**Product**
A battery robot that drives along the heating pipes between tomato rows and cuts off the lower leaves.

**Who needs it**
- Greenhouse growers who can't find enough hands for weekly leaf picking
- Their own workshops service it with hand tools

**The work**
- Cut leaf stalks up to 15 mm thick, on both sides of the path, 0.8 to 2.0 m above the floor and up to 0.7 m from the path's centre
- Bear the weight of a leaf, 0.5 kg at most, until it is cut off; withstand a stem dragging on cutter or cameras with 25 N
- At least 0.4 m/s on the pipes; drive over the concrete to the next row by itself
- 48 V, 240 W on average, 20 hours on a charge; recharge within 4 hours
- Carry our 6 W UV-C lamp module high up

**What it must fit**
- Pipes of 51 mm, 520 mm between centres, lying on the floor and joined by a U-bend at the path
- When driving: at most 0.9 m wide, 2.4 m long and 2.3 m high
- At most 400 kg, for the pipe supports
- Warm, damp air, drips, sap and fallen leaves

**People**
- Nobody may get within reach of a working arm or a lit lamp (distances to ISO 13855)
- A touch at either end stops the robot within 40 mm
- One person can push a dead robot out of the row with 150 N

**Volume, cost and maker**
- 30 a year
- Works cost up to €45,000
- Built by a small maker of horticultural machines with two fitters; there is no budget for moulds or casting patterns

The designer's answer:

**Two roads under one axle**

The robot needs wheels for concrete and rollers for pipes. A second undercarriage that lowers itself would need its own actuators and locks. I put both on one driven axle at each side: a 250 mm floor wheel outboard and a 168 mm roller over the pipe. The roller's tread is 41 mm above the floor and the pipe's top 51 mm, so on the pipes the robot rises 10 mm and the floor wheels hang free. Four swivel castors carry the corners on concrete, and the two driven wheels steer by their difference in speed. Four flanged idler rollers carry and guide on the pipes.

The U-bend lifts an idler's flange by 22 mm (its foot is 29 mm up), and the middle of the robot by about half that. Each drive therefore sits in a sprung rocker that lets its wheel drop 20 mm and rise 12. The springs press each tyre down with about 800 N, and with 620 N on the bend.

At 400 kg, two diagonal idlers may carry everything that the drives don't: (3,924 − 2 × 620) / 2 = 1,340 N each. The 20 mm stainless axle overhangs its bearing by 72 mm, which gives 1,340 × 72 / 785 = 123 N/mm². This steel yields at about 205, but the axle turns under its load, so fatigue at the bearing's set screws is still to be worked out.

Rolling and a slope, at 2% each, take 157 N; pulling away at 0.5 m/s² takes 200 N more. The drives give 2 × 35 N m / 0.084 m = 833 N, and the tyres grip with 640 N at a friction of 0.4.

**Reaching both rows without a big arm**

An arm on a fixed shoulder at mid height would need 920 mm to reach 0.6 m up or down at 0.7 m out, and its cutter would arrive at 41 degrees to level. Two arms, one for each row, double the dearest part. A bought industrial arm takes a large share of €45,000 and still wants a lift. So a mast turns 110 degrees to each side, a carriage climbs in it, and a light folding arm rides on the carriage.

The shoulder travels from 836 to 1,810 mm above the floor. Upper arm (300 mm), forearm (355 mm) and cutter (183 mm to the slot's working point) reach 805 mm from the mast's axis. At the top the arm tilts up 13 degrees to cut at 2.0 m.

**What each joint must hold**

I put the upper arm at 1.5 kg, the forearm at 4 and the tool at 2. Stretched out level with a leaf, they load the shoulder with 37 N m and the elbow with 16. A stem's drag at the nose's tip adds 22 and 14. The shoulder gives 47 N m steadily and 92 at peak, the elbow 24 and 54. Both use the same frameless motor, with strain wave gears of 160:1 and 100:1. The elbow's motor lies beside its gear, on a belt, to keep the forearm thin.

The wrist needs 2.1 N m, or 7.3 with the drag, and has 5 and 7.5. That is the tightest joint. The roll must hold the nose while the shear pushes against it with 3 N m; it has 3.5.

The lift raises about 12 kg, which is 118 N, against 355 N. Its 20 mm screw has a 20 mm lead, so 500 mm/s means 1,500 rpm. Over 1.28 m this screw whirls at about 2,000 rpm, so a 10 mm lead, at 3,000 rpm, is out. The motor's brake holds the arm, since such a screw runs back.

Mast and arm have about 4 kg m². Reaching 90 degrees/s in a quarter of a second takes 25 N m of the 63 available.

**A shear that can push in among stems**

Open scissors would nick stems and fingers. Here a blunt stainless nose ends in a slot 20 mm wide and 34 mm deep. A hardened tooth turns inside it and shears the stalk against one wall only, so no plug stays in the slot. At 19 mm radius, 3 N m is about 160 N on the stalk. One M4 end screw frees the blade through the nose's open end.

**Cables through two moving joints**

A crossed roller bearing, 240 mm across, carries the mast. Its 115 mm bore lets the harness rise through the middle and take the turn as twist. An energy chain follows the lift, and loops at shoulder, elbow and wrist leave the joints free. The arm's supply and the tip camera's lead part at two connectors at the mast's foot, and the leads of lift motor, mast camera and lamp at their own plugs, so the mast lifts off without cutting a cable. A bent steel post behind the mast steadies the cap in a plain bush.

**Keeping people out of reach**

The arm reaches 830 mm. Stopping in 0.23 s adds 370, a step 1,200 and the scanners' measuring error 100: anyone within 2.5 m of the mast's axis stops arm, lift and mast and puts the lamp out. Four laser scanners close the field all round, and hold the robot to 0.2 m/s before anything touches it.

Each bumper trips within 3 mm of its 45 mm stroke, and the brakes need about 23 mm more. Its weight lies on plastic pads, so that 7 N of friction stand against 54 N of spring force and it always returns.

Someone ahead of the robot in a row can't get round to the emergency stop on the desk. A second one sits on the hood's nose, 0.4 m up and lower than the hood's front edge, so that the arm passes over it.

**Thirty a year, and no moulds**

Sawn square tube and laser-cut steel make the welded chassis. Only the bearing's seat is milled afterwards, because welding pulls the plate. Hood and mast shell are 2 mm aluminium, laser-cut and bent or rolled. Arm covers, corner guards and sleeves are printed in PA12: at this volume a mould would never pay. Arm links are milled from 6061; shafts and barrels are turned. The two wheels and the mast each have a gear motor of the same bought type.

**Putting it together, and apart again**

The frame is welded, milled and coated, then takes idlers and bumpers. Each wheel drive is built on the bench and pinned in. Scanners, battery, electrics, turntable, console and hood follow. The mast is built on its disc, fitted with the arm and set on the bearing. The post, the hood's lid and the desk come last. The 56 kg battery drops out below on its tray, with the robot jacked up 210 mm.

**Check against the brief**

- Pipes: met. The guiding rollers' treads are centred 520 mm apart, and their flanges leave about 8 mm to each pipe. For the bend, see changing rows.
- Size: met, with 900, 2,400 and 2,300 mm allowed. 810 mm wide and about 2,080 mm long; 2,036 mm high over the post's head, and 2,050 over the lamp lead's loop.
- Mass: met on estimate. I put it at 311 to 346 kg, against 400. To be weighed.
- Cutting range: met, 0.8 to 2.0 m high at 0.7 m out. Tilted up for the top, the arm still reaches 838 × cos 13° − 33 = 784 mm.
- Leaf: met, with 37 of 47 N m at the shoulder, 16 of 24 at the elbow and 2.1 of 5 at the wrist. Drag: to be tested, and for a short snag only, since shoulder, elbow and wrist need more than their steady torque for it, and the wrist nearly all of its peak, with the tool's weight still a guess; the tool must be weighed before the wrist's motor is ordered. When one of them has needed more than its steady torque for half a second, the computer stops the wheels and closes the arm's brakes; the wrist's is to be checked for 7.3 N m.
- Stalks of 15 mm: they fit the slot; the force is to be tested.
- Speed: met, 345 degrees/s on an 84 mm radius is 0.51 m/s.
- Changing rows: missed at 346 kg, and to be tested first. Climbing the bend takes a push of nearly the front rollers' load, about 690 N at 311 kg and 850 at 346, against 800 N of grip at a friction of 0.5 on dry concrete. On the floor wheels the drives give 560 N steadily and 1,120 at peak, so it needs their peak. Wet concrete may defeat a lighter robot too. So the wheel springs must press harder, which adds grip and unloads the front rollers; how hard is to be worked out.
- 20 hours: to be tested. 48 V × 100 Ah / 240 W would be exactly 20 hours, with no reserve for an ageing battery. So it has 125 Ah, which last 25 hours when new and 20 at 80% of its capacity. They must come in a case of 450 × 375 × 230 mm, since shelf and frame leave no room for more, and weigh about 11 kg more than 100 Ah.
- Recharge: met with a 40 A charger on the wall, 125 Ah / 40 A is 3.1 hours; 30 A would take 4.2. Socket and fuse are for 50 A, and the leads have 10 mm² of copper.
- ISO 13855: to be tested. Reach, stopping and step alone fill 2.4 m, with next to nothing left for the scanners' measuring error. So the field reaches 2.5 m, for scanners that err by 100 mm at most; passers-by stop the arm more often for it. The 0.23 s is to be measured.
- Stop on touch: 26 mm by estimate, to be tested.
- Pushing it dead: 78 N of rolling drag at 400 kg, plus the gears, and as much again up a 2% slope; to be tested on the level. The slope makes it 157 N before the gears. At the bend the flanges must climb 12 mm from the pipes, which takes 0.62 of the 900 N on a pair of rollers at 346 kg, or 560 N. Both miss the 150: may one person draw it out with a hand winch?
- Lamp: carried under the mast's cap; its effect on the crop is to be tested.
- Damp and debris: seals and gaskets are in place; to be tested.
- Cost: not costed. Printed covers, laser-cut sheet, shared motors and our own light arm serve it. One robot's parts and fitters' hours must be added up against the €45,000 before release, and the hours for thirty against what two fitters can work in a year.
- Service: blade, covers and battery come off with hex keys and a jack. The bearings of shoulder motor, elbow, wrist and shear are pressed on; how a grower's workshop changes them with hand tools has yet to be settled.

One more weak spot: the pins of the arm encoders' turn counter want checking before boards are ordered.

The model that follows has neither the harder wheel springs nor a winch yet. The springs must be in it before we release it, and the push stays open until the buyer has answered about the winch.

design.py (build123d, millimetres) builds the pieces and their assembly, and ends with product, the parts list, where each made piece names the folder of its shop programs. Its other words: bodies: what moves as one, the first standing still; joins: how the copies of a body hold; joints: a tree, each at 0 in the pose drawn; stops: copies that meet at the end of a range; couples: gears, screws, belts and cables; rolls: how it runs on the floor; springs: their two ends; cables: drawn only; order: each copy with the way it comes from, and how far; show: about six seconds of the product at work; along: threaded on before the wire is fixed; yearly: how many are made in a year; spec: the ratings, loads, sizes and flows of such a product; drives: what moves each axis; tools: tool points with their payload; unit: two parts of one bought reducer or screw. Part 1 of 7:

FILE: design.py
"""Tomato deleafing robot: a pipe-rail base, a turning mast with a lift, and a folding arm with a rotary shear."""
import functools
import math
from contextlib import contextmanager

from build123d import *


# ---------------------------------------------------------------- standards
PITCH = {2: 0.4, 2.5: 0.45, 3: 0.5, 4: 0.7, 5: 0.8, 6: 1, 8: 1.25, 10: 1.5, 12: 1, 22: 1.5, 23: 1}  # M12, M22 and M23 are the fine threads of sensors, buttons and connectors
CLEAR = {2: 2.4, 2.5: 2.9, 3: 3.4, 4: 4.5, 5: 5.5, 6: 6.6, 8: 9, 10: 11}
CAP_HEAD = {2: 3.8, 2.5: 4.5, 3: 5.5, 4: 7, 5: 8.5, 6: 10, 8: 13, 10: 16}  # ISO 4762
BUTTON_HEAD = {3: 5.7, 4: 7.6, 5: 9.5, 6: 10.5, 8: 14}  # ISO 7380
SUNK_HEAD = 2.24  # ISO 10642, times the thread
CLINCH_HOLE, CLINCH_BODY = {3: 4.2, 4: 5.4, 5: 6.4, 6: 8.7}, {3: (6.3, 1.5), 4: (7.9, 2), 5: (8.7, 2), 6: (11, 4)}
HEAT_SET = {4: 6, 5: 7}  # lengths of the brass inserts, whose holes are 1 over the thread
THIN_NUT = (4, 7, 2.2)  # ISO 4035: thread, across, high
LEADS = {"arm": 10, "elbow": 8, "tool": 7, "camera": 6}  # the arm's flexing cables, by what they feed
SMALL_HOLE, GROMMET_HOLE, HARNESS_HOLE = 9.5, 16, 60
GROMMETS = {"Small grommet": (SMALL_HOLE, 6.4, 3), "Grommet": (GROMMET_HOLE, 10, 3), "Harness grommet": (HARNESS_HOLE, 52, 2),
            "Elbow grommet": (GROMMET_HOLE, LEADS["elbow"], 3), "Tool grommet": (GROMMET_HOLE, LEADS["tool"], 3)}  # hole, bore, wall
PANEL_HOLE = 22.3  # IEC 60947-5-1 buttons
LEAD_IN = 0.5
BEARINGS = {"688": (8, 16, 5), "6803": (17, 26, 5), "6805": (25, 37, 7)}
KEY_W, KEY_L, KEY_SEAT = 6, 32, 3.5  # DIN 6885 for a 20 mm shaft
WAYS = {"+X": (1, 0, 0), "-X": (-1, 0, 0), "+Y": (0, 1, 0), "-Y": (0, -1, 0), "+Z": (0, 0, 1), "-Z": (0, 0, -1)}
CUT, HERE, SIDES = Mode.SUBTRACT, Location(), (-1, 1)
UP, DOWN = (Align.CENTER, Align.CENTER, Align.MIN), (Align.CENTER, Align.CENTER, Align.MAX)


def ring(circle, count, start=0, at=(0, 0)):
    """Points evenly spaced on a bolt circle."""
    turns = [math.radians(start + 360 * k / count) for k in range(count)]
    return [(at[0] + circle / 2 * math.cos(t), at[1] + circle / 2 * math.sin(t)) for t in turns]


def grid(first, second):
    return [(a, b) for a in first for b in second]


def moved(points, by):
    return [(a + by[0], b + by[1]) for a, b in points]


def both(size, middle=0):
    return (middle - size, middle + size)


def spots(way, level, points=((0, 0),)):
    """Places on a face that looks along way; the points are the other two coordinates, in the order x, y, z."""
    k = "XYZ".index(way[1])
    return [Location(Plane((*p[:k], level, *p[k:]), x_dir=WAYS["+Y" if k == 0 else "+X"], z_dir=WAYS[way])) for p in points]


def spot(way, level, point=(0, 0)):
    return spots(way, level, [point])[0]


def radial(radius, angles, z):
    """Places on a round face about z, looking outward."""
    return [Rot(0, 0, a) * spot("+X", radius, (0, z)) for a in angles]


def raised(places, by):
    return [p * Pos(0, 0, by) for p in places]


# ---------------------------------------------------------------- chassis
HALF_WIDTH, HALF_LENGTH, CORNER_R = 400, 990, 60
DECK_Z, DECK_T = 290, 3
FRAME_Z = DECK_Z - DECK_T
TUBE, TUBE_WALL = 40, 2  # frame tube
RAIL_X, CROSS_LENGTH, TIE_Y = 280, 780, 880
PLATE, HEAVY = 8, 10  # pads and brackets; plates that M10 screws go into
SKIRT_Z, SKIRT_END, NOTCH_Z, NOTCH_FOOT, NOTCH_TOP = 95, 893, 133, 98, 47
PANEL_Z, PANEL_X = 182, 340
GUARD_Z, GUARD_TOP_X, GUARD_FOOT_X, GUARD_PROUD = PANEL_Z, 335, 245, 4
GUARD_RIBS, GUARD_RIB, GUARD_RIB_DEPTH, GUARD_BLEND = 4, 24, 4, 3
GUARD_SCREWS = [(330, 262), (318, 228), (272, 194)]
NAME_PLATE, NAME_Z, NAME_RIM = (144, 68, 1), 230, 8
CASTOR_X, CASTOR_YS, CASTOR_H, CASTOR_D, CASTOR_TRAIL = 345, (-550, 600), 128, 100, 38
CASTOR_PLATE, CASTOR_HOLES = (85, 100), grid(both(30), both(40))
# Lifted on the pipes, each castor springs back to trail 10 degrees outboard, so that it lands and swings round away from the pipe.
CASTOR_TOE = 10
WHEEL_Y, WHEEL_D, WHEEL_W, AXLE_D = -80, 250, 50, 20
GAUGE, TREAD_Z = 520, 41  # 51 mm heating pipes; on them the robot rides 10 higher, clear of its floor wheels
FLANGE_X, FLANGE_T, FLANGE_H, TREAD_W, ROLLER_HUB = GAUGE / 2 - 34, 8, 12, 52, (44, 20)
DRIVE_ROLLER_D, ROLLER_TYRE, TYRE_SHOULDER = WHEEL_D - 2 * TREAD_Z, 6, 4
UNIT_BOLTS, UNIT_FLANGE, UNIT_H, UNIT_GRUB, UNIT_RIM, UNIT_HOLE = [(-45, 0), (45, 0)], 12, 33.3, 28.5, 28.2, 35  # UCFL204
IDLER_YS, IDLER_Z = (-740, 770), 84
IDLER_FLOAT = 0.5  # between a roller and the washer on its axle's end: the acetal grows with heat
HANGER_X = FLANGE_X - ROLLER_HUB[1] - UNIT_H  # the pipes push each roller against the ring of its bearing

# Each wheel drive rocks on a pivot under a spring; from its axle. Both pivots lie low and behind the axle, so that drive and brake load both tyres alike.
# The wheel drops 20 and rises 12. The bend at the end of the pipes takes 11 of the drop while the idlers' flanges cross it, and 5 of the rise under the drive rollers.
ROCKER_PIVOT, ROCKER_PIN, ROCKER_BUSH, ROCKER_GAP, ROCKER_DROP, ROCKER_RISE = (230, -40), 16, 18, 1.5, 5, 3
CHEEK_IN, CHEEK_OUT = 125, RAIL_X + TUBE / 2 - ROCKER_GAP
BRACKET_FRONT, BRACKET_TOP, DRIVE_PLATE_Z = -85, 112, FRAME_Z - HEAVY - WHEEL_D / 2
ROCKER_LUG_XS, ROCKER_LUG_R = (CHEEK_IN - ROCKER_GAP - HEAVY, CHEEK_OUT + ROCKER_GAP), 18
CATCH_ARM, CATCH_HOLE = 80, 30  # a screw's head in a hole of the inner lug catches the rocker when its wheel hangs free
WHEEL_SPRING, WHEEL_SPRING_AT = (5.5, 46, 6.5, 108, 72), (190, 30)  # wire, outside, coils, free, fitted: 780 N; at the tyre 800 N, and 620 N with the front idlers on the bend
SPRING_POST, SPRING_HOLE, TOWER_T = (33, 16), 60, 4
TOWER_Z = BRACKET_TOP + WHEEL_SPRING[4]
BELT_GUARD_W, BELT_GUARD_WALL, BELT_GUARD_SCREWS = 45, 3, grid((-72, 194), (-20,))
WHEEL_X = CHEEK_OUT + UNIT_H
AXLE_SPAN, AXLE_KEYS = (CHEEK_IN - UNIT_H, WHEEL_X + 47.5), (CHEEK_IN + 29, 238, 357)
SERVO_FLANGE, SERVO_PILOT, SERVO_SHAFT, SERVO_BOLTS = 62, 50, 14, ring(70, 4, 45)  # 60 mm servo flange
BELT_ADJUST = 4
FLOOR_SENSOR_X, FLOOR_SENSOR_YS, FLOOR_SENSOR_Z, SENSOR_LEAD_X = 368, (-260, 370), 72, 340
SENSOR_SCREWS = grid((0,), (106, 124))
BATTERY, BATTERY_Y, TRAY_Z = (450, 375, 230), 368, 110
BATTERY_SCREWS, BATTERY_LEADS = grid(both(240), both(140)), (-35, 130)
BATTERY_POLES = moved(grid(both(14), (0,)), BATTERY_LEADS)
TRAY_TOP, TRAY_SCREW_YS = FRAME_Z - TUBE - HEAVY, both(150)
SHELF_Z, SHELF_X, SHELF_YS, SHELF_FOOT, SHEET = 365, 298, (40, 640), 25, 2
SHELF_SCREWS = grid(both(313), (80, 600))

# toothed pulleys: pitch, teeth, face, flange, hub diameter, hub length, bore; the driven ones have no flanges, so that a slack belt slides on from the side
MOTOR_PULLEY, AXLE_PULLEY, MAST_PULLEY = (8, 22, 22, 1.5, 40, 12, SERVO_SHAFT), (8, 44, 23, 0, 46, 13, AXLE_D), (8, 80, 25, 0, 164, 9.5, 115)
ELBOW_PULLEY, LAYSHAFT_PULLEY = (3, 30, 10, 1, 20, 7, 8), (3, 30, 12, 0, 20, 7, 8)
WRIST_PINION, WRIST_PULLEY = (5, 16, 10, 1, 14, 1, 8), (5, 24, 11, 0, 19.5, 9, 12)
BELT_FORM = {8: (0.686, 2.6, 20), 5: (0.571, 1.7, 9), 3: (0.381, 1.2, 9)}  # HTD: pitch line over the tips, back, width


def centres(first, second, length):
    """The distance between two pulleys that a stock belt fits."""
    a, b = (p[0] * p[1] / math.tau for p in (first, second))
    free = length - math.pi * (a + b)
    return round((free + math.sqrt(free ** 2 - 8 * (a - b) ** 2)) / 4, 1)


def belt_line(pulley):
    return pulley[5] + pulley[3] + pulley[2] / 2


WHEEL_CENTRES, TURN_CENTRES = centres(AXLE_PULLEY, MOTOR_PULLEY, 560), centres(MAST_PULLEY, MOTOR_PULLEY, 960)
ELBOW_CENTRES, WRIST_CENTRES = centres(ELBOW_PULLEY, ELBOW_PULLEY, 360), centres(WRIST_PULLEY, WRIST_PINION, 370)

# ---------------------------------------------------------------- bumpers
BUMPER_Y, BUMPER_BACK, BUMPER_X, BUMPER_R, BUMPER_HEEL, BUMPER_Z = 1035, 945, 402, 45, 24, (90, 146)
# A bumper trips within 3 of its 45 stroke. The scanner behind it has slowed the robot to 0.2 m/s by then, from which the brakes alone stop it in 23.
BUMPER_STROKE, GUIDE_X, GUIDE_Z, GUIDE_D, GUIDE_L = 45, 345, 120, 12, 120
SLEEVE, SLEEVE_L, SLEEVE_LIP, SLEEVE_SCREW, SLEEVE_FLARE = (26, 24), 36, 4, (0, 20.5), 1.6
HANGER_Y, SWITCH_OFFSET, SWITCH_GAP, LUG_T, RIB_OFFSET = 870, 26, 3, 10, 15
FLAG_D, FLAG_T, FLAG_HUB = 66, 3, (26, 9)
BRACE_T, BRACE_FOOT, JACK_PAD = 6, (875, 95), (40, 50)
SLIDE, SLIDE_Y, SLIDE_SCREWS = (34, 20, 8), 967, grid(both(9), (-11,))  # the acetal pads under a bumper's centre of weight: long, high, thick
BRACE_X = RAIL_X + TUBE / 2
SLEEVE_Y = HANGER_Y + PLATE / 2 + SLEEVE_LIP
FLAG_Y = SLEEVE_Y - SLEEVE_L - FLAG_HUB[1]
LUG_Y = FLAG_Y - FLAG_T + GUIDE_L
SPRING_WIRE, SPRING_D, SPRING_COILS, SPRING_FREE, SPRING_FITTED = 1.8, 22, 9, 94, LUG_Y - SLEEVE_Y
# Four scanners hang head down: one looks through the slit over each bumper, one out under each skirt. Their windows are 2 clear of every edge.
SCANNER, SCANNER_WINDOW, SCANNER_Y, FLANK_SCANNER = (80, 95), (-88, -56), 855, (353, 260)
SCANNER_PAD_T, SCANNER_SCREWS, SCANNER_PLUG = 4, [(-47, 0), (47, 0), (0, -46)], (SENSOR_LEAD_X - FLANK_SCANNER[0], -48)
SCANNER_Z = FRAME_Z - TUBE - SCANNER_PAD_T
SCANNER_DROP = SCANNER_Z + sum(SCANNER_WINDOW) / 2 - (PANEL_Z + BUMPER_Z[1]) / 2  # under its pad, on three screws that level it
FLANK_PAD_Z = SKIRT_Z - 2 - SCANNER_WINDOW[1] + SCANNER_DROP
DECK_LEADS = grid(both(SENSOR_LEAD_X), FLOOR_SENSOR_YS) + grid(both(SENSOR_LEAD_X), FLANK_SCANNER[1:])
INSERT_X, INSERT_Z, INSERT_T, INSERT_SLANT = (168, 356), (98, 138), 6, 36
INSERT_SCREWS, INSERT_GROOVE = [(186, 118), (312, 118)], (10, 1.5)

# ---------------------------------------------------------------- hood
CREASE_Y, CREASE_Z, HOOD_SLOPE = -760, 427, 0.178
HOOD_HIP, HOOD_WAIST, HOOD_BROW = (310, 815), (397, 20), (240, -748, 437)
HOOD_CHEEK, HOOD_CHIN, HOOD_TAIL, HIP_SEAM = (397, -930), (355, -970), (222, 924), 1.2
RECESS_Z, RECESS_Y, RECESS_EDGE = (600, 690), 800, 22
RECESS_FITTINGS = {"Isolator": (228, 628), "Charging socket": (273, 648), "Brake release": (228, 674)}
VENT_ALONG, VENT_Z, VENT_SIZE, VENT_BORE, FAN_SIZE, FILTER_T = 88, 560, 126, 88, 92, 4
FAN_SCREWS, VENT_SCREWS = grid(both(41.25), both(41.25)), [(-56, 0), (56, 0), (0, -56), (0, 56)]
LID_YS, LID_SLOT, LID_SLOT_Y, LID_RIM = (-185, 780), (100, 30), 660, 42
LID_SCREW_YS, LID_GASKET, LID_GAP = (-150, 150, 450, 740), 3, 2  # the foam is squeezed by a third
LID_OPENING = (LID_YS[0] + 60, LID_YS[1] - 20)
HOOD_SCREW_Z, NOSE_SCREW, NOSE_STOP = 318, (310, -935), (0, -830)
BATTEN, BATTEN_YS, BATTEN_INSET = (14, 6), (-420, -220), 15
MAST_Y, WELL_R, WELL_Z = -487, 238, 404
POST_Y, POST_D, POST_WALL, POST_BEND, POST_TOP, POST_END, POST_SEAM = -175, 42.4, 2.6, 110, 2012, -400, 1760

# ---------------------------------------------------------------- console
CONSOLE_X, CONSOLE_YS, CONSOLE_Z, CONSOLE_LIP = 195, (797, 925), 1000, 35
FOOT_T, CONSOLE_SCREWS, HARNESS_Z = 6, grid(both(135), (820, 902)), 440
RESCUE_AT = (100, 560)  # on the console's front, under the hood
DOOR_X, DOOR_Z, DOOR_SCREWS = 182, (298, 985), grid(both(172), (330, 640, 950))
DOOR_FITTINGS = {"Start and stop button": (118, 795), "Green lamp": (76, 795), "Red lamp": (34, 795), "Mode rocker": (0, 940)}
DESK_Z, DESK_SLOPE, DESK_R = 1082, 15, 8
DESK_FITTINGS = {"Reset button": 65, "Selector": 5, "Emergency stop": -60}
CHEEK_T, CHEEK_SCREWS = 3, [(822, 972), (905, 972)]
PORT, PORT_AT, PORT_COVER, BLANK_AT = (32, 28), (863, 1019), (60, 36), (884, 1048)  # spare openings in each cheek, for a data socket and a switch
PORT_SCREWS = grid(both(24), (0,))
HANDLE, HANDLE_D, GRIP_D, THROTTLE_W = (985, 1015), 25, 34, 40
SCREEN, SCREEN_TILT, SCREEN_ROOT, SCREEN_UP = (220, 150, 45), 33, 961, 178
SCREEN_LEAD = (-78, 789)
SCREEN_ARM, SCREEN_ARM_T, SCREEN_ARM_SCREWS = 70, 4, grid(both(40), (905, 935))
VESA = grid(both(37.5), both(37.5))  # VESA 75

# cased units: length, width, height, screw; each has a foot at both ends
CASES = {"Computer": (240, 170, 70, 4), "Servo drive": (110, 75, 36, 4), "Converter": (200, 100, 45, 4), "Contactor": (56, 50, 66, 4), "Main fuse": (100, 34, 34, 4),
         "Converter fuse": (60, 24, 24, 4), "Charging fuse": (60, 24, 24, 4), "Busbar": (70, 50, 36, 4), "Safety controller": (150, 70, 45, 4),
         "Precharge relay": (56, 40, 40, 4), "Brake chopper": (140, 50, 36, 4), "Rescue battery": (130, 70, 50, 4),
         "Joint drive": (46, 38, 15, 3), "Wrist drive": (46, 38, 15, 3), "Router": (90, 80, 30, 3), "Sounder": (64, 60, 66, 3)}
SHELF_UNITS = {"Computer": [(140, 520)], "Servo drive": [(x, 105) for x in (-210, -70, 70, 210)], "Converter": [(-150, 250)], "Contactor": [(-215, 385), (-110, 385)],
               "Main fuse": [(-170, 490)], "Converter fuse": [(-215, 440)], "Charging fuse": [(-110, 440)], "Busbar": [(20, 300)], "Safety controller": [(-170, 590)],
               "Precharge relay": [(-16, 385)], "Brake chopper": [(170, 185)]}
POWER_BOARD, POWER_BOARD_AT, POWER_BOARD_HOLES, BOARD_T, BOARD_RISE = (120, 80), (180, 300), grid(both(55), both(35)), 1.6, 10
BOARD_TERMINALS = {name: (x, y) for y, names in ((-24, ("supply", "stop loop", "brakes")), (24, ("computer", "drives", "ports", "fans", "signals"))) for x, name in zip(range(-44, 45, 22), names)}
BOARD_BOX, BOX_WALL, BOX_ENTRY_Z, BOX_SCREWS = (160, 120, 66), 3, 50, grid(both(72), both(52))

# ---------------------------------------------------------------- mast; its x runs along the opening, which looks to -y
MAST_TURN, MAST_SWING = -50, 112  # to the stops on each side of ahead; it works within 110
MAST_PLATE_T, MAST_PLATE_YS, SLEW_SEAT = 10, (-645, -130), 1.5
MAST_PLATE_Z = FRAME_Z + MAST_PLATE_T
SLEW_Z, SLEW_BORE, SLEW_D, SLEW_H, SLEW_RACE = MAST_PLATE_Z - SLEW_SEAT, 115, 240, 28, 178
SLEW_OUTER, SLEW_INNER = ring(217, 12, 15), ring(139, 12, 15)
PULLEY_Z = SLEW_Z + SLEW_H
HUB_Z = PULLEY_Z + MAST_PULLEY[5] + MAST_PULLEY[2] + 2 * MAST_PULLEY[3]
TURN_ANGLE, TURN_RISE, TURN_POSTS = 40, 15, grid(both(28), both(62))
BUFFER, TURN_LUG, TURN_STOP_R, TURN_STOP_Z = (30, 20, 8), (25, 30, 46), 214, 382  # the rubber buffers of turn and lift: across, high, stud
HUB_BORE, HUB_NOTCH, HUB_LEAD_Z, DISC_BUSH = 90, (21, 30), 388, (30, 34, 42)  # the bushes pass the largest plug, of 26
DISC_LEADS = {0: (122, 16), 60: (112, 158), 150: (-150, 62)}  # the angle of a notch in the hub, and where its cables come up through the disc
HARNESS_CLIP = (25, (0, -330))  # bore, and place under the mast plate
SOCKET_D, SOCKET_WALL, SOCKET_H, SOCKET_SCREWS = 57, 7, 110, (35, 85)
DISC_R, DISC_Z, DISC_T = 234, 422, 12
CAP_R, CAP_Z, CAP_T, FRONT_Y = 232, 1952, 8, -75
SHELL_R, SHELL_ARC = 228, (-18, 166)
BAND_T, BAND_H, BAND_ARC, BAND_SCREWS = 6, 50, (6, 142), (14, 44, 74, 104, 134)
MAST_H = CAP_Z - DISC_Z
CELL, CORE_D = 30, 6.8  # slotted sections of the 30 series, slot 8
SLOT = [(4.1, 0), (4.1, 2.2), (8.25, 2.2), (8.25, 4.5), (4, 9)]
COLUMN, UPRIGHT = (172, FRONT_Y + CELL), (-128, 25)
CORES = grid(both(CELL / 2), both(CELL / 2))
FOOT_H, FOOT_SCREW_Z, TAB_T = 34, 18, 3
BED_T, BED_Z, BED_SCREWS = 22, (610, 1947), grid(both(CELL / 2), (660, 1290, 1890))
RAIL_Z, RAIL_HOLES, RAIL_H, BLOCK_H, BLOCK_L = (757, 1902), 19, 17.5, 30, 78  # size 20 ball rail
BLOCK_STEEL, END_CAP_SCREWS = 25, grid((-17,), both(17))
RAIL_SCREWS = [(0, RAIL_Z[0] + 32.5 + 60 * k) for k in range(RAIL_HOLES)]
BED_X = COLUMN[0] - CELL - BED_T
LIFT_RANGE = [-314, 660]  # between the buffers; the folded arm stays under the cap
STOP, STOP_SCREWS, STOP_GRIP = (44, 40, 63), [(-12, 10), (12, 10)], 27  # wide, high, out from the bed
SCREW_AT, SCREW_D, SCREW_LEAD, NUT_D, NUT_BOLTS = (120, 80), 20, 20, 39, ring(50, 2, 60) + ring(50, 2, 120)
STAND, STAND_AT, STAND_Z, STAND_SCREWS = (80, 140, 3), (122, 58), 616, grid(both(30), (-56, -32))
HATCH, HATCH_AT, HATCH_SCREWS = (56, 90), (28, 490), grid((0,), both(53))  # the window in the stand, at the motor's plugs
# IEC 61076-2 round connectors at the mast's foot: thread, the plug's diameter and length, the lock nut's width, and the place
CONNECTORS = {"Arm": (23, 26, 70, 27, (132, 150)), "Camera": (12, 15, 48, 15, (100, 150))}
CONNECTOR_Z, CONNECTOR_XS, CONNECTOR_SCREWS, LOCK_NUT_H = 600, (88, 150), grid((97, 116), (580,)), 3
CHAIN_X, CHAIN_Y, CHAIN_R, CHAIN_BEND_Z, CHAIN_FIXED_Z = 64, 29, 75, 757, 1150
CHAIN, CHAIN_WALL = (28, 20), (4, 3)  # the energy chain, wide and high, and its cheeks and floor
ANCHOR_H, ANCHOR_WALL, CHAIN_END_SCREWS = 30, 10, grid((0,), (8, 22))
BELL_H, BELL_FLANGE = 64, 8
FIXED_SUPPORT, FREE_SUPPORT = (36, 54, ring(44, 4)), (34, 52, ring(42, 4))  # FK12 and FF12: pilot, flange, screws
PIVOT_D, PIVOT_FLANGE, PIVOT_BOLTS, PIVOT_H, BUSH_D = 25, 5, ring(46, 4), 25, 28
HEAD_BOX, HEAD_YS, HEAD_PLATE_Z, HEAD_PLATE_T, HEAD_PLATE_END = (50, 3), (-445, -300), 1972, 4, -530
HEAD_BOX_Z = POST_TOP + POST_D / 2 + HEAD_BOX[1] - HEAD_BOX[0] / 2
PUCK_D, PUCK_Y, PUCK_Z, PUCK_SCREWS, PUCK_LEAD_Z = 116, -88, 1900, (1830, 1870), 1794
PUCK_PAD, PUCK_SEAT = (16, 8), 6  # the bar on the post, and the bracket's wall on it
CAMERA_X, CAMERA_Z, CAMERA_TILT, CAMERA, CAMERA_GAP, CAMERA_SCREWS = -186, 842, 45, (50, 46, 40), 4, grid(both(15), (10, 33))
CAMERA_EAR_SCREWS = (790, 850)
GUARD_X, GUARD_YS, GUARD_ZS = -227, (-50, 40), (760, 950)
GUARD_ANGLE, GUARD_ANGLE_HOLE, GUARD_ANGLE_SCREWS = (52, 26, 30), 19, grid((-45, -28), (0,))  # long, wide, high; its one screw in the upright, and two in the guard
SHIELD_Z, SHIELD_R, SHIELD_SCREWS = (1805, 1871), 48, (1820, 1855)
LAMP, LAMP_Z, LAMP_Y, LAMP_BRACKET_X = (46, 46, 54), 1905, -22, (-150, -118)
LAMP_FACE, LAMP_SCREWS, LAMP_BRACKET_SCREWS = -48, grid((-134,), both(21, LAMP_Z)), [(-134, -66)]
GUSSET, GUSSET_T, GUSSET_HOLE = 46, 5, 28

# ---------------------------------------------------------------- arm
SHOULDER, SHOULDER_SWING, UPPER_ARM, FOREARM = (33, 1150), 35, 300, 355
BLOCK_ZS, BLOCK_SCREWS = (1118, 1198), grid(both(16), both(18))
CARRIAGE_X = (55, BED_X - BLOCK_H)
CARRIAGE_YS, CARRIAGE_ZS = (-70, 112), (1077, 1223)
STOP_ZS = (CARRIAGE_ZS[0] + LIFT_RANGE[0] - BUFFER[1], CARRIAGE_ZS[1] + LIFT_RANGE[1] + BUFFER[1])
BUFFER_OUT = BED_X - sum(CARRIAGE_X) / 2
CARRIAGE_SCREWS = [(COLUMN[1] + y, z + dz) for z in BLOCK_ZS for y, dz in BLOCK_SCREWS]
NUT_BLOCK_H, NUT_BLOCK_SCREWS = 36, grid(both(20, SCREW_AT[1]), (1100,))
TAIL_SCREWS, TAIL_YS, TAIL_Z, TAIL_DRIVE = grid((6, 32), (1086,)), (-12, 46), 935, (19, 1005)
ANCHOR_SCREWS = grid(both(9, CHAIN_Y), (TAIL_Z + ANCHOR_H / 2,))
APRON_X, APRON_Z, APRON_SCREWS = (65, 101), (1114, 1183), grid((78,), (1149, 1167))
# strain wave units: flange, its thickness, bolt circle, body, depth under the seat, output face, output diameter, its bolt circle and count
SHOULDER_GEAR, ELBOW_GEAR = (95, 8, 84, 74, 25.5, 19, 62, 46, 8), (84, 7, 74, 64, 28.5, 20, 54, 40, 6)
SHOULDER_RATIO, ELBOW_RATIO, GEAR_SCREWS = 160, 100, 8
# the servo that shoulder and elbow share, measured from its flange
MOTOR_D, MOTOR_FLANGE, MOTOR_PILOT, MOTOR_BOLTS = 62, (78, 5), 30, ring(70, 4, 45)
STATOR_D, STATOR_Z, ROTOR_BORE, MOTOR_L, END_CAP_Z = 50, (13, 27), 26, 36, 42
CAP_BOLTS, BRAKE_BOLTS, BRAKE_L, SPINDLE_OUT, SPINDLE_FLAT = ring(56, 4), ring(40, 3, 30), 25, 27, 3.3
FLAT_START, LEAD_ANGLE, LEAD_Z, LEAD_HOLE = 9.5, -120, 30, 5.5
MOTOR_TAPS, END_FLOAT = ring(70, 4), 0.2  # the flange's threads for a slotted plate; the play of a shaft between its bearings' shoulders
WAVE_WEB = (-8, -4)  # the wall of a wave generator that its end screw draws against the shaft
ENCODER_RISE, ENCODER_BOARD, MAGNET_Z, CELL_ROOM = 30, (64, 10), END_CAP_Z + BRAKE_L + 0.5, 9  # the board is round, cut off so far beside its middle
ENCODER_CELL, ENCODER_PLUG = (24.5, 6.2, 18), (-12, 20)  # on the board: the cell across, high, and beside the middle; the plug
LEAD_SLOT, COVER_MOUTH, MOTOR_LEADS = 10, 10, ((4, LEAD_Z), (2.5, END_CAP_Z + 14), (3.5, END_CAP_Z + ENCODER_RISE - 2))  # phases, brake and encoder: across, and where they leave
LINK_X, LINK_W, LINK_R, LINK_WEB, LINK_RECESS = (9, 38), 60, (43, 45), 4, 2
STIFFENER_X, STIFFENER_L, STIFFENER_SCREWS = (-8, 5), 158, grid((0,), (-62, -138))
TIE_ZS, TIE_FOOT = (-84, -203), 1.5
CAP_COVER_X, CAP_COVER_SCREWS, COVER_T = (-15, 41), (0, 24), 2.5
HOUSING_X, HOUSING_Y, HOUSING_Z, HOUSING_STEP = -97, (-50, 50, 87, 115), (-50, 110, 188, 253), -11
HOUSING_TAPER, BULGE_W, BULGE_X = (157, -77), 60, -120
SPINE_X, LUG_ZS, LUG_X = (-2, 6), (26, 223), -11
SPINE_RIB, SPINE_RIB_Z = (8, 15), (20, 240)  # wide and high
RIB_SCREWS, CORNER_SCREW = grid((-7,), (40, 160)), (LUG_X, LUG_ZS[1])  # hold the back of the forearm's cover on its gasket, in the rear rib and in the tongue
MOTOR_PLATE_X, MOTOR_POSTS, DRIVE_AT = (-88, -82), [(-36, -32), (36, -32), (-34, 98), (34, 98)], (0, 68)
LAYSHAFT_D, LAYSHAFT_SPAN, LAYSHAFT_TUBE, LAYSHAFT_BOLTS = 10, 41, 32, ring(24, 3, 30)
TONGUE_W, TONGUE_Y, TONGUE_FLOOR, TONGUE_Z, WRIST = 55, (57, 82), 5, 193, (-40, -10)
TONGUE_SCREWS, TONGUE_BOSSES = grid((63, 76), (205, 240)), [(WRIST[0], 272), (WRIST[0], 308)]
WRIST_MOTOR_Z, WRIST_CASE, WRIST_ADJUST = FOREARM - WRIST_CENTRES, (42, 102, 20, 8, ring(35, 4), 4), 3
BARREL_D, BARREL_L, BARREL_BOLTS, WRIST_BOLTS = 50, 22, ring(38, 4, 45), ring(34, 4, 45)
CLIP_X, CLIP_ZS, SIDE_CLIPS, COVER_BLEND = -51, (13, 122), [(92, 60), (50, -16)], 4
ARM_INLET, TOOL_OUTLET, DRAIN, FOAM, FOAM_GAP = (78, 0), (-14, 28), (-50, 20), 1.5, 1  # the foam tape is squeezed by a third
INLET_X, INLET_TOP = -29, 24  # the inlet lies in a recess, where its cable has room to bend under the upper arm
# the tool, measured from the crossing of wrist and roll axes
HEAD_X, HEAD_Y, HEAD_Z, HEAD_BEVEL, HEAD_WALL = 42, 40, (-49, 27), 9, (7, 5, 3)
HEAD_LID_SCREWS, NECK_SCREWS = grid(both(30), (-45.5, 23)), grid(both(37.5), both(30))
NECK_BASE, NECK_D, NECK_BORE, NECK_Z, GEAR_ROOM = 43, 56, 33, 70, 40
NECK_FLANGE, NECK_SHOULDER = 34, (88, 37, 53)  # the cone up to the neck: across, from and to
NECK_SPIGOT, GEAR_SEAT = (72, 2, 2), NECK_BASE - 0.1
ROLL_MODULE, PINION_TEETH, ROLL_TEETH, GEAR_Z = 0.8, 17, 52, (32.5, 38.5)
ROLL_MOTOR_AT = (0, -ROLL_MODULE * (PINION_TEETH + ROLL_TEETH) / 2)
CUTTER_CASE, ROLL_CASE = (32, 64, 19, 6, ring(26, 4, 45)), (22, 64, 10, 6, ring(17, 2))  # diameter, length, pilot, shaft, screws
CROSS_PIN, CROSS_PIN_Z, TOOL_LEAD = (2, 10), HEAD_Z[1] + 3.5, (-12, 23)
TOOL_BOLTS = CUTTER_CASE[4] + moved(ROLL_CASE[4], ROLL_MOTOR_AT)
COLLAR_D, COLLAR_Z, COLLAR_BOLTS, SEAL = 88, 82, ring(47, 4, 45), (28, 38, 7)
COLLAR_SCREW_Z, COLLAR_SCREW_BORE = 46, 6.2  # the collar is screwed on from inside the neck, as the spindle's flange covers it
TIP_CAMERA, TIP_CAMERA_AT, TIP_CAMERA_SCREWS = (38, 38, 39), (-10, -64), grid(both(10, -66), (76,))
NOSE_Z, NOSE_D, NOSE_BORE, NOSE_SCREW_Z, JAW_W, JAW_DEPTH = (110, 207), (51, 45), 40, 118, 20, 34
SPINDLE_TOP, STEM_SEAL = NOSE_SCREW_Z + 8, (10, 22, 7)
BLADE_Z, BLADE_BORE, BLADE_FLOOR, BLADE_ROOT, BLADE_BEVEL, BLADE_TURN, STEM_D, STEM_FLATS = (163.5, 205), 35, 6, 0.5, 25, 70, 10, 7
STEM_PLAY = 0.15  # of the stem's flats in the blade's slot: the nose centres the blade, and the end screw clamps it


# ---------------------------------------------------------------- features
def outline(*corners):
    """A face from its corners; a third number rounds that corner."""
    face = Face(Wire.make_polygon([c[:2] for c in corners]))
    for corner in corners:
        if len(corner) > 2:
            face = face.fillet_2d(corner[2], [face.vertices().sort_by_distance(corner[:2])[0]])
    return face if face.normal_at().Z > 0 else -face


def box(xs, ys, r=0):
    return outline(*[(*p, r) if r else p for p in ((xs[0], ys[0]), (xs[1], ys[0]), (xs[1], ys[1]), (xs[0], ys[1]))])


def pad(face, axis, span, mode=Mode.ADD):
    """Extrudes a flat face along an axis; the face is drawn in the other two coordinates."""
    plane = {"X": Plane.YZ.offset(span[0]), "Y": Plane.XZ.offset(-span[0]), "Z": Plane.XY.offset(span[0])}[axis]
    extrude(plane * face, amount=span[1] - span[0], dir=WAYS["+" + axis], mode=mode)


def block(xs, ys, zs, r=0, mode=Mode.ADD):
    pad(box(xs, ys, r), "Z", zs, mode)


def boss(d, zs, at=((0, 0),), mode=Mode.ADD):
    with Locations(*spots("+Z", zs[0], at)):
        Cylinder(d / 2, zs[1] - zs[0], align=UP, mode=mode)


def turned(*profile):
    """Revolves a profile of (diameter, z) about z; a third number is the chamfer of that corner."""
    points, corners = [Vector(c[0] / 2, c[1]) for c in profile], []
    for k, (p, corner) in enumerate(zip(points, profile)):
        near = (points[k - 1], points[(k + 1) % len(points)])
        corners += [p + (q - p).normalized() * corner[2] for q in near] if len(corner) > 2 else [p]
    revolve(Plane.XZ * outline(*[(p.X, p.Y) for p in corners]), Axis.Z)


def holes(places, d, depth, lead_in=0):
    with Locations(*places):
        Cylinder(d / 2, depth, align=DOWN, mode=CUT)
        if lead_in:
            Cone(d / 2, d / 2 + lead_in, lead_in, align=DOWN, mode=CUT)


def clearance(places, m, depth):
    holes(places, CLEAR[m], depth)


def countersunk(places, m, depth):
    holes(places, CLEAR[m], depth, (SUNK_HEAD * m - CLEAR[m]) / 2)


def tapped(places, m, depth):
    """A blind thread, with the tap drill three pitches deeper."""
    holes(places, m, depth)
    holes(places, m - PITCH[m], depth + 3 * PITCH[m])


def thread(places, m, depth, male=False):
    return [{"male": male, "d": m, "pitch": PITCH[m], "from": list(p.position), "to": list((p * Pos(0, 0, -depth)).position)} for p in places]


def heat_set(places, m):
    holes(places, m + 1, HEAT_SET[m] + 0.5)


def normal(points):
    return sum((a.cross(b) for a, b in zip(points, points[1:] + points[:1])), Vector()).normalized()


def folded(facets, t, inward, radius=None):
    """Adds a bent sheet. The facets are its one face, with sharp corners; two that share an edge get a bend there. The metal lies toward inward from the first."""
    radius, facets = radius or t, [[Vector(p) for p in facet] for facet in facets]
    sides = lambda facet: list(zip(facet, facet[1:] + facet[:1]))
    same = lambda a, b: (a[0] - b[0]).length + (a[1] - b[1]).length < 1e-4
    if normal(facets[0]).dot(Vector(inward)) > 0:
        facets[0].reverse()
    bends = []
    for j, facet in enumerate(facets[1:], 1):
        if any(same(a, b) for earlier in facets[:j] for a in sides(earlier) for b in sides(facet)):
            facet.reverse()
        bends += [(i, k, j, l) for i in range(j) for k, a in enumerate(sides(facets[i])) for l, b in enumerate(sides(facet)) if same(a, b[::-1])]
    flats, solids = [list(facet) for facet in facets], []
    for i, k, j, l in bends:
        (start, end), up, next_up = sides(facets[i])[k], normal(facets[i]), normal(facets[j])
        along, angle = (end - start).normalized(), up.get_angle(next_up)
        convex = up.cross(next_up).dot(along) > 0
        reach = radius + t * convex
        setback, ends = reach * math.tan(math.radians(angle) / 2), []
        for n, e, into in ((i, k, up.cross(along)), (j, l, along.cross(next_up))):
            count = len(flats[n])
            for corner, beside in ((e, e - 1), ((e + 1) % count, (e + 2) % count)):
                run = facets[n][beside] - facets[n][corner]
                flats[n][corner] += run * (setback / run.dot(into))
                ends.append((flats[n][corner] - start).dot(along))
        a, b = (start + up.cross(along) * setback + along * s for s in (max(ends[0], ends[3]), min(ends[1], ends[2])))
        section = Face(Wire.make_polygon([a, b, b - up * t, a - up * t]))
        solids.append(Solid.revolve(section, angle, Axis(a - up * reach, along) if convex else Axis(a + up * reach, -along)))
    solids += [Solid.extrude(Face(Wire.make_polygon(flat)), normal(facet) * -t) for flat, facet in zip(flats, facets)]
    add(solids[0].fuse(*solids[1:], tol=1e-5))


def strip(path, axis, span, t, inward, radius=None):
    """Adds a sheet that is bent along one axis only; the path is its face, in the other two coordinates."""
    k = "XYZ".index(axis)
    place = lambda p, level: (*p[:k], level, *p[k:])
    folded([[place(a, span[0]), place(b, span[0]), place(b, span[1]), place(a, span[1])] for a, b in zip(path, path[1:])], t, WAYS[inward], radius)


def rolled(radius, t, arc, zs):
    """Adds a sheet that is rolled about z to an outside radius."""
    revolve(Rot(0, 0, arc[0]) * (Plane.XZ * box((radius - t, radius), zs)), Axis.Z, arc[1] - arc[0])


def box_tube(w, h, wall, length):
    pad(box(both(w / 2), both(h / 2), 2 * wall) - box(both(w / 2 - wall), both(h / 2 - wall), wall), "Z", (0, length))


def disc(d, at=(0, 0)):
    return Pos(*at) * Face(Wire.make_circle(d / 2))


def oblong(width, travel):
    """A slot's face along x, about the origin."""
    r, c = width / 2, travel / 2
    ends = [Edge.make_three_point_arc((s * c, -s * r), (s * (c + r), 0), (s * c, s * r)) for s in SIDES]
    return Face(Wire([*ends, *(Edge.make_line((-c, s * r), (c, s * r)) for s in SIDES)]))


def slots(places, width, depth, travel=BELT_ADJUST):
    for place in places:
        extrude(place * oblong(width, travel), amount=depth, dir=-Plane(place).z_dir, mode=CUT)


def flat_bore(d, flat, zs):
    """Cuts a bore with a flat toward +y, for a shaft of the same form."""
    pad(disc(d) & box(both(d), (-d, flat)), "Z", zs, CUT)


def feet(kind):
    return [(s * (CASES[kind][0] / 2 + 1.6 * CASES[kind][3]), 0) for s in SIDES]


# ================================================================ chassis
# The cut edges of all sheet are broken 0.2 to 0.5: on the router (deck, skirts, hood lid, console door, mast cap), in the tumbler, or by brush before bending.
MAST = Pos(0, MAST_Y, 0) * Rot(0, 0, MAST_TURN)
TURN_DRIVE = Pos(0, MAST_Y, 0) * Rot(0, 0, TURN_ANGLE)
MAST_PLATE_X = RAIL_X + TUBE / 2 - 8
ROLLER_END = FLANGE_X + FLANGE_T + TREAD_W
IDLER_END = ROLLER_END + IDLER_FLOAT
SLIDE_AT = (SLIDE_Y, BUMPER_Z[1] - SHEET)


def make_deck():
    """The top of the chassis, open for the mast plate and the battery, and lightened under the nose."""
    with BuildPart() as deck:
        with BuildSketch(Plane.XY.offset(-DECK_T)):
            RectangleRounded(2 * HALF_WIDTH, 2 * HALF_LENGTH, CORNER_R)
            add(box(both(MAST_PLATE_X + 2), (MAST_PLATE_YS[0] - 2, MAST_PLATE_YS[1] + 2), 6), mode=CUT)
            add(box(both(RAIL_X - TUBE / 2), (-90, 760), 12), mode=CUT)
            add(box(both(RAIL_X - TUBE / 2), (-850, -680), 12), mode=CUT)
        extrude(amount=DECK_T)
        holes(spots("+Z", 0, SHELF_SCREWS), CLINCH_HOLE[5], DECK_T)
        holes(spots("+Z", 0, DECK_LEADS), GROMMET_HOLE, DECK_T)  # sensor leads
    return deck.part


def frame_tube(length):
    with BuildPart() as tube:
        box_tube(TUBE, TUBE, TUBE_WALL, length)
    return tube.part


def make_frame_rail():
    return frame_tube(2 * (HALF_LENGTH - DECK_T))


def make_cross_member():
    return frame_tube(CROSS_LENGTH)


def make_frame_tie():
    return frame_tube(2 * RAIL_X - TUBE)


def make_castor_post():
    return frame_tube(FRAME_Z - 2 * TUBE - CASTOR_H - PLATE)


def make_castor_pad():
    with BuildPart() as plate:
        block(both(CASTOR_PLATE[0] / 2), both(CASTOR_PLATE[1] / 2 + 3), (0, PLATE), 8)
        holes(spots("+Z", PLATE, CASTOR_HOLES), 8, PLATE)
        boss(12.5, (0, PLATE), mode=CUT)  # drains the post
    return plate.part


def make_idler_hanger():
    top = FRAME_Z - 2 * TUBE - IDLER_Z
    with BuildPart() as hanger:
        pad(outline((-62, -28, 12), (62, -28, 12), (62, 28, 12), (TUBE / 2, top), (-TUBE / 2, top), (-62, 28, 12)), "Z", (0, HEAVY))
        boss(UNIT_HOLE, (0, HEAVY), mode=CUT)
        holes(spots("+Z", HEAVY, UNIT_BOLTS), 10, HEAVY)
    return hanger.part


def make_bumper_gusset():
    """Welded to a rail's side. Its front edge ends the bumper's stroke, its nose carries the pad that the bumper slides on, and it stands on a jack pad."""
    (y, foot), stop, under = BRACE_FOOT, BUMPER_BACK - BUMPER_STROKE, BUMPER_Z[1] - SHEET - 3
    tip, top = SLIDE_Y + SLIDE[0] / 2, FRAME_Z - 10
    with BuildPart() as gusset:
        pad(outline((stop - 80, top, 4), (stop - 80, top - 30), (y - JACK_PAD[1] / 2, foot), (stop, foot), (tip, under - 18, 4), (tip, under, 4), (stop, under), (stop, top, 4)), "X", (0, BRACE_T))
        holes(spots("-X", 0, moved(SLIDE_SCREWS, SLIDE_AT)), 4, BRACE_T)
    return gusset.part


def make_slide_pad():
    """Takes the bumper's weight off its guide sleeves: 7 N of friction stand against 54 N of the springs."""
    long, high, thick = SLIDE
    with BuildPart() as slide:
        pad(box(both(long / 2), (-high, 0), 2), "X", both(thick / 2))
        clearance(spots("+X", thick / 2, SLIDE_SCREWS), 4, thick)
    return slide.part


def make_jack_pad():
    """On four of these the robot is jacked up by 210, to lower a wheel drive, or the battery, which slides out to the rear."""
    with BuildPart() as plate:
        block(both(JACK_PAD[0] / 2), both(JACK_PAD[1] / 2), (-PLATE, 0), 5)
    return plate.part


def make_scanner_pad():
    """Welded under a frame tie, or with its front edge to the skirt."""
    with BuildPart() as plate:
        block(both(58), (SCANNER_SCREWS[2][1] - 6, HALF_WIDTH - DECK_T - FLANK_SCANNER[0]), (0, SCANNER_PAD_T), 5)
        holes(spots("-Z", 0, SCANNER_SCREWS), 4, SCANNER_PAD_T)
    return plate.part


def make_bumper_hanger():
    with BuildPart() as hanger:
        pad(outline((BRACE_X + BRACE_T - GUIDE_X, -24), (SWITCH_OFFSET + 16, -24, 8), (SWITCH_OFFSET + 16, 30, 8), (BRACE_X + BRACE_T - GUIDE_X, 30)), "Z", both(PLATE / 2))
        block(both(SLEEVE[0] / 2 + 0.3), both(SLEEVE[1] / 2 + 0.3), both(PLATE / 2), 3, CUT)
        holes(spots("+Z", PLATE / 2, [SLEEVE_SCREW]), 5, PLATE)
        holes(spots("+Z", PLATE / 2, [(SWITCH_OFFSET, 0)]), 12, PLATE)
    return hanger.part


def make_drive_plate():
    """Welded between the rails; it takes the spring towers and the inner lugs of both wheel drives."""
    with BuildPart() as plate:
        block(both(RAIL_X - TUBE / 2), (-40, ROCKER_PIVOT[0] + 28), (0, HEAVY), 4)
        block(both(100), (0, 222), (0, HEAVY), 20, CUT)
        for s in SIDES:
            block(both(46, s * WHEEL_SPRING_AT[0]), (95, 222), (0, HEAVY), 20, CUT)
        boss(SPRING_HOLE, (0, HEAVY), grid(both(WHEEL_SPRING_AT[0]), WHEEL_SPRING_AT[1:]), CUT)
    return plate.part


def make_spring_tower():
    """Bridges a hole of the drive plate, over a wheel's spring."""
    x, top = SPRING_HOLE / 2 + 12, TOWER_Z + TOWER_T - DRIVE_PLATE_Z - HEAVY
    with BuildPart() as tower:
        strip([(-x, 0), (-x, top), (x, top), (x, 0)], "Y", both(SPRING_HOLE / 2), TOWER_T, "+X")
        clearance(spots("+Z", top), 6, TOWER_T)
    return tower.part

def make_rocker_lug():
    r, top = ROCKER_LUG_R, DRIVE_PLATE_Z - ROCKER_PIVOT[1]
    with BuildPart() as lug:
        pad(outline((-r, -r, 10), (r, -r, 10), (r + 9, CATCH_ARM - 10), (r + 9, top), (-r - 9, top), (-r - 9, CATCH_ARM - 10)), "Z", (0, HEAVY))
        boss(ROCKER_PIN, (0, HEAVY), mode=CUT)
        boss(CATCH_HOLE, (0, HEAVY), [(0, CATCH_ARM)], CUT)
        holes(spots("-Y", -r, [(0, HEAVY / 2)]), 5, r)
    return lug.part


def make_tray_bar():
    """Welded under a rail, for the battery tray's screws."""
    with BuildPart() as bar:
        block(both(TUBE / 2), both(HEAVY / 2), both(BATTERY[1] / 2))
        holes(spots("+Y", HEAVY / 2, grid((0,), TRAY_SCREW_YS)), 8, HEAVY)
    return bar.part


def make_console_seat():
    with BuildPart() as seat:
        block(both(CONSOLE_X - 10), (CONSOLE_YS[0] + 8, CONSOLE_YS[1] - 8), (0, HEAVY), 6)
        block(both(110), (CONSOLE_YS[0] + 28, CONSOLE_YS[1] - 28), (0, HEAVY), 10, CUT)
        holes(spots("+Z", HEAVY, CONSOLE_SCREWS), 8, HEAVY)
    return seat.part


def make_mast_plate():
    """Carries the turn drive, the socket of the green post and the slewing bearing, whose seat is milled flat after welding and centres it."""
    drive = Rot(0, 0, TURN_ANGLE) * Pos(TURN_CENTRES, 0, MAST_PLATE_T)
    with BuildPart() as plate:
        block(both(MAST_PLATE_X), [y - MAST_Y for y in MAST_PLATE_YS], (0, MAST_PLATE_T), 6)
        boss(SLEW_RACE + 14, (0, MAST_PLATE_T), mode=CUT)
        boss(POST_D - 8, (0, MAST_PLATE_T), [(0, POST_Y - MAST_Y)], CUT)
        holes(spots("+Z", MAST_PLATE_T), SLEW_D + 0.1, SLEW_SEAT)
        block((-245, -70), (140, 320), (0, MAST_PLATE_T), 20, CUT)
        holes(spots("-Z", 0, [(HARNESS_CLIP[1][0] + 20, HARNESS_CLIP[1][1] - MAST_Y)]), 5, MAST_PLATE_T)
        extrude(drive * box((-40, 56), both(40), 8), amount=-MAST_PLATE_T, mode=CUT)
        holes(spots("+Z", MAST_PLATE_T - SLEW_SEAT, SLEW_OUTER), 8, MAST_PLATE_T)
        holes([drive * p for p in spots("+Z", 0, TURN_POSTS)], 6, MAST_PLATE_T)
    return plate.part


def make_stop_post():
    """One of the two that end the mast's turn."""
    return frame_tube(TURN_STOP_Z + BUFFER[0] / 2 + 1 - MAST_PLATE_Z)


def make_post_socket():
    with BuildPart() as socket:
        boss(SOCKET_D, (0, SOCKET_H))
        boss(SOCKET_D - 2 * SOCKET_WALL, (0, SOCKET_H), mode=CUT)
        holes(spots("+Y", SOCKET_D / 2, grid((0,), SOCKET_SCREWS)), 6, 2 * SOCKET_WALL)
    return socket.part


def make_skirt():
    """The side of the chassis, notched where the castors swing out."""
    with BuildPart() as skirt:
        with BuildSketch():
            add(box(both(SKIRT_END), (SKIRT_Z, FRAME_Z)))
            for y in CASTOR_YS:
                add(outline((y - NOTCH_FOOT, SKIRT_Z), (y + NOTCH_FOOT, SKIRT_Z), (y + NOTCH_TOP, NOTCH_Z, 6), (y - NOTCH_TOP, NOTCH_Z, 6)), mode=CUT)
        extrude(amount=DECK_T)
        clearance(spots("+Z", DECK_T, [p for y in FLOOR_SENSOR_YS for p in moved(SENSOR_SCREWS, (y, 0))]), 5, DECK_T)
    return skirt.part


def make_end_panel():
    with BuildPart() as panel:
        pad(box(both(PANEL_X), (PANEL_Z, FRAME_Z)), "Y", (-DECK_T, 0))
        pad(box(both(NAME_PLATE[0] / 2 - NAME_RIM), both(NAME_PLATE[1] / 2 - NAME_RIM, NAME_Z), 2), "Y", (-DECK_T, 0), CUT)  # the name plate lies behind it
        clearance(spots("+Y", 0, [(s * x, z) for s in SIDES for x, z in GUARD_SCREWS]), 4, DECK_T)
    return panel.part


def make_name_plate():
    with BuildPart() as plate:
        block(both(NAME_PLATE[0] / 2), both(NAME_PLATE[1] / 2), (0, NAME_PLATE[2]), 2)
    return plate.part


@functools.cache
def corner_guard(side):
    """A ribbed cover that wraps one corner of the chassis and runs out along a slant."""
    x, y = HALF_WIDTH, HALF_LENGTH
    wrap = lambda out: outline((GUARD_FOOT_X - 1, SKIRT_END + 0.5), (x + out - 3, SKIRT_END + 0.5), (x + out - 3, y + out, CORNER_R + out), (GUARD_FOOT_X - 1, y + out))
    slant = lambda shift: outline((GUARD_FOOT_X + shift, GUARD_Z - 1), (x + 20, GUARD_Z - 1), (x + 20, FRAME_Z), (GUARD_TOP_X + shift, FRAME_Z))
    with BuildPart() as grooves:
        for k in range(GUARD_RIBS):
            z = GUARD_Z + 11 + k * GUARD_RIB
            pad(wrap(GUARD_PROUD + 6) - wrap(GUARD_PROUD), "Z", (z, z + 9))
        pad(slant(34), "Y", (SKIRT_END + 8, y + 20), Mode.INTERSECT)
    with BuildPart() as guard:
        pad(wrap(GUARD_PROUD + GUARD_RIB_DEPTH), "Z", (GUARD_Z, FRAME_Z - 0.3))
        fillet(guard.edges().filter_by(Plane.XY).filter_by(lambda e: e.center().X > x or e.center().Y > y or e.geom_type == GeomType.CIRCLE), GUARD_BLEND)
        pad(slant(0), "Y", (SKIRT_END, y + 20), Mode.INTERSECT)
        pad(outline((0, SKIRT_END), (x - 8, SKIRT_END), (x - 8, y - 50), (PANEL_X + 8, y - 6), (PANEL_X + 1, y - 6), (PANEL_X + 1, y), (0, y)), "Z", (GUARD_Z, FRAME_Z), CUT)
        add(grooves.part, mode=CUT)
        heat_set(spots("-Y", y, GUARD_SCREWS), 4)
        if side < 0:
            mirror(about=Plane.YZ, mode=Mode.REPLACE)
    return guard.part


def make_corner_guard_right():
    return corner_guard(1)


def make_corner_guard_left():
    return corner_guard(-1)


def make_sensor_bracket():
    wall = HALF_WIDTH - DECK_T - FLOOR_SENSOR_X
    with BuildPart() as bracket:
        strip([(wall, 62), (wall, 0), (-18, 0)], "Y", both(22), DECK_T, "-X")
        holes(spots("-Z", 0), 12, DECK_T)
        holes(spots("+X", wall, moved(SENSOR_SCREWS, (0, -FLOOR_SENSOR_Z))), 5, DECK_T)
    return bracket.part


def make_battery_tray():
    """Screwed on from below: the battery is lowered on it, with the hood left on."""
    x, edge, top = RAIL_X - TUBE / 2, RAIL_X + 13, TRAY_TOP - TRAY_Z - DECK_T
    with BuildPart() as tray:
        strip([(-edge, top), (-x, top), (-x, 0), (x, 0), (x, top), (edge, top)], "Y", both(BATTERY[1] / 2), DECK_T, "+Z")
        block(both(170), both(120), (0, DECK_T), 20, CUT)
        pad(box(both(120), (35, 90), 15), "X", both(x), CUT)
        holes(spots("+Z", DECK_T, BATTERY_SCREWS), CLINCH_HOLE[6], DECK_T)
        clearance(spots("-Z", top, grid(both(RAIL_X), TRAY_SCREW_YS)), 8, DECK_T)
    return tray.part


SHELF_NUTS = {4: [p for kind, places in SHELF_UNITS.items() for at in places for p in moved(feet(kind), at)], 3: moved(POWER_BOARD_HOLES, POWER_BOARD_AT)}
SHELF_LEADS = moved([BATTERY_LEADS], (0, BATTERY_Y))


def make_shelf():
    """Bridges the battery and carries the electrics."""
    x, top = SHELF_X, SHELF_Z - DECK_Z
    with BuildPart() as shelf:
        strip([(-x - SHELF_FOOT, SHEET), (-x, SHEET), (-x, top), (x, top), (x, SHEET), (x + SHELF_FOOT, SHEET)], "Y", SHELF_YS, SHEET, "-Z")
        clearance(spots("+Z", SHEET, SHELF_SCREWS), 5, SHEET)
        for m, points in SHELF_NUTS.items():
            holes(spots("+Z", top, points), CLINCH_HOLE[m], SHEET)
        holes(spots("+Z", top, SHELF_LEADS), HARNESS_HOLE, SHEET)  # over the battery's poles
    return shelf.part


def make_power_board():
    """Fuses the 24 V branches."""
    with BuildPart() as board:
        block(both(POWER_BOARD[0] / 2), both(POWER_BOARD[1] / 2), (0, BOARD_T))
        holes(spots("+Z", BOARD_T, POWER_BOARD_HOLES), 3.2, BOARD_T)
    return board.part


# ================================================================ wheel drives and rail rollers
def aft(points, s):
    """Places that are measured to the rear, in the frame of the right drive (s = 1) or of the left one, which is turned round."""
    return [(s * y, z) for y, z in points]


CATCH = (ROCKER_PIVOT[0], ROCKER_PIVOT[1] + CATCH_ARM)


def drive_bracket(s):
    """The rocker: two cheeks, slotted for the axle, that take its bearings; the motor slides in the inner one to tighten the belt."""
    (reach, height), rise, top, inner, outer = ROCKER_PIVOT, math.radians(ROCKER_RISE), BRACKET_TOP, CHEEK_IN, CHEEK_OUT
    toe = reach - (FRAME_Z - TUBE - WHEEL_D / 2 - height - (top - height) * math.cos(rise)) / math.sin(rise)  # meets the frame's rail at full rise
    nose, heel, knee, low, back = WHEEL_SPRING_AT[1] - 32, 165, top - 45, -46, reach + 22
    tail = [(heel, top), (heel, knee), (back, CATCH[1] + 16), (back, height - 22), (back - 45, height - 22), (back - 65, low)]
    front = BRACKET_FRONT if s > 0 else -WHEEL_CENTRES - 60
    cheeks = {inner: [(nose, top), *tail, (front, low), (front, 42), (nose, knee)], outer: [(toe, top), *tail, (BRACKET_FRONT + 12, low), (BRACKET_FRONT + 12, 30), (toe, knee)]}
    plan = [(inner, nose), (RAIL_X - 40, nose), (RAIL_X - 25, toe), (outer, toe), (outer, heel), (inner, heel)]
    motor = (WHEEL_CENTRES, 0)
    with BuildPart() as bracket:
        folded([[(x, s * y, top) for x, y in plan], *[[(x, *p) for p in aft(corners, s)] for x, corners in cheeks.items()]], HEAVY, WAYS["-Z"], 12)
        pad(Pos(0, -30) * Rot(0, 0, 90) * oblong(UNIT_HOLE, 60), "X", (inner, outer), CUT)
        pad(box(both(34, s * WHEEL_CENTRES), both(31), 6), "X", (inner + HEAVY * (s > 0), outer), CUT)  # on the right, a key reaches the motor's screws through it
        for face in ("+X", outer), ("-X", inner):
            holes(spots(*face, UNIT_BOLTS), 10, HEAVY)
            holes(spots(*face, aft([ROCKER_PIVOT], s)), ROCKER_BUSH, HEAVY)
        holes(spots("-X", inner, aft([CATCH], s)), 10, HEAVY)
        slots(spots("-X", inner, [motor]), SERVO_PILOT + 0.4, HEAVY)
        slots(spots("-X", inner, moved(SERVO_BOLTS, motor)), 7.5, HEAVY)
        clearance(spots("-X", inner, BELT_GUARD_SCREWS), 5, HEAVY)
        clearance(spots("+Z", top, [(WHEEL_SPRING_AT[0], s * WHEEL_SPRING_AT[1])]), 6, HEAVY)
    return bracket.part


def make_drive_bracket():
    return drive_bracket(1)


def make_drive_bracket_left():
    return drive_bracket(-1)


def chamfered_bar(d, start, end):
    """Bright bar to h9, with a lead-in at each end."""
    with BuildPart() as bar:
        turned((0, start), (d, start, 1), (d, end, 1), (0, end))
    return bar.part


def make_rocker_pin():
    return chamfered_bar(ROCKER_PIN, ROCKER_LUG_XS[0] - 2, ROCKER_LUG_XS[1] + HEAVY + 2)


def spring_tube(wire, outside, length):
    with BuildPart() as spring:
        boss(outside, (0, length))
        boss(outside - 2 * wire, (0, length), mode=CUT)
    return spring.part


def make_wheel_spring():
    return spring_tube(*WHEEL_SPRING[:2], WHEEL_SPRING[4])


def make_spring_post():
    """Centres one end of a wheel's spring."""
    d, length = SPRING_POST
    with BuildPart() as post:
        turned((0, 0), (d, 0, LEAD_IN), (d, 4), (d - 9, length), (0, length))
        tapped(spots("-Z", 0), 6, 10)
    return post.part


def make_belt_guard():
    """A trough under the wheel's belt, against leaves and fingers; it comes off downward."""
    (front, _), (back, _), t, near = *BELT_GUARD_SCREWS, BELT_GUARD_WALL, CHEEK_IN + HEAVY
    trough = lambda i: outline((front - 7 + i, 50), (front - 7 + i, i - 68, 40 - i), (back + 7 - i, i - 68, 40 - i), (back + 7 - i, 50))
    with BuildPart() as guard:
        pad(trough(0), "X", (near, near + BELT_GUARD_W))
        pad(trough(t), "X", (near, near + BELT_GUARD_W - t), CUT)
        pad(Pos(0, 30) * Rot(0, 0, 90) * oblong(AXLE_D + 4, 60), "X", (near, near + BELT_GUARD_W), CUT)
        for at in BELT_GUARD_SCREWS:
            pad(disc(12, at), "X", (near, near + BELT_GUARD_W))
        heat_set(spots("-X", near, BELT_GUARD_SCREWS), 5)
    return guard.part
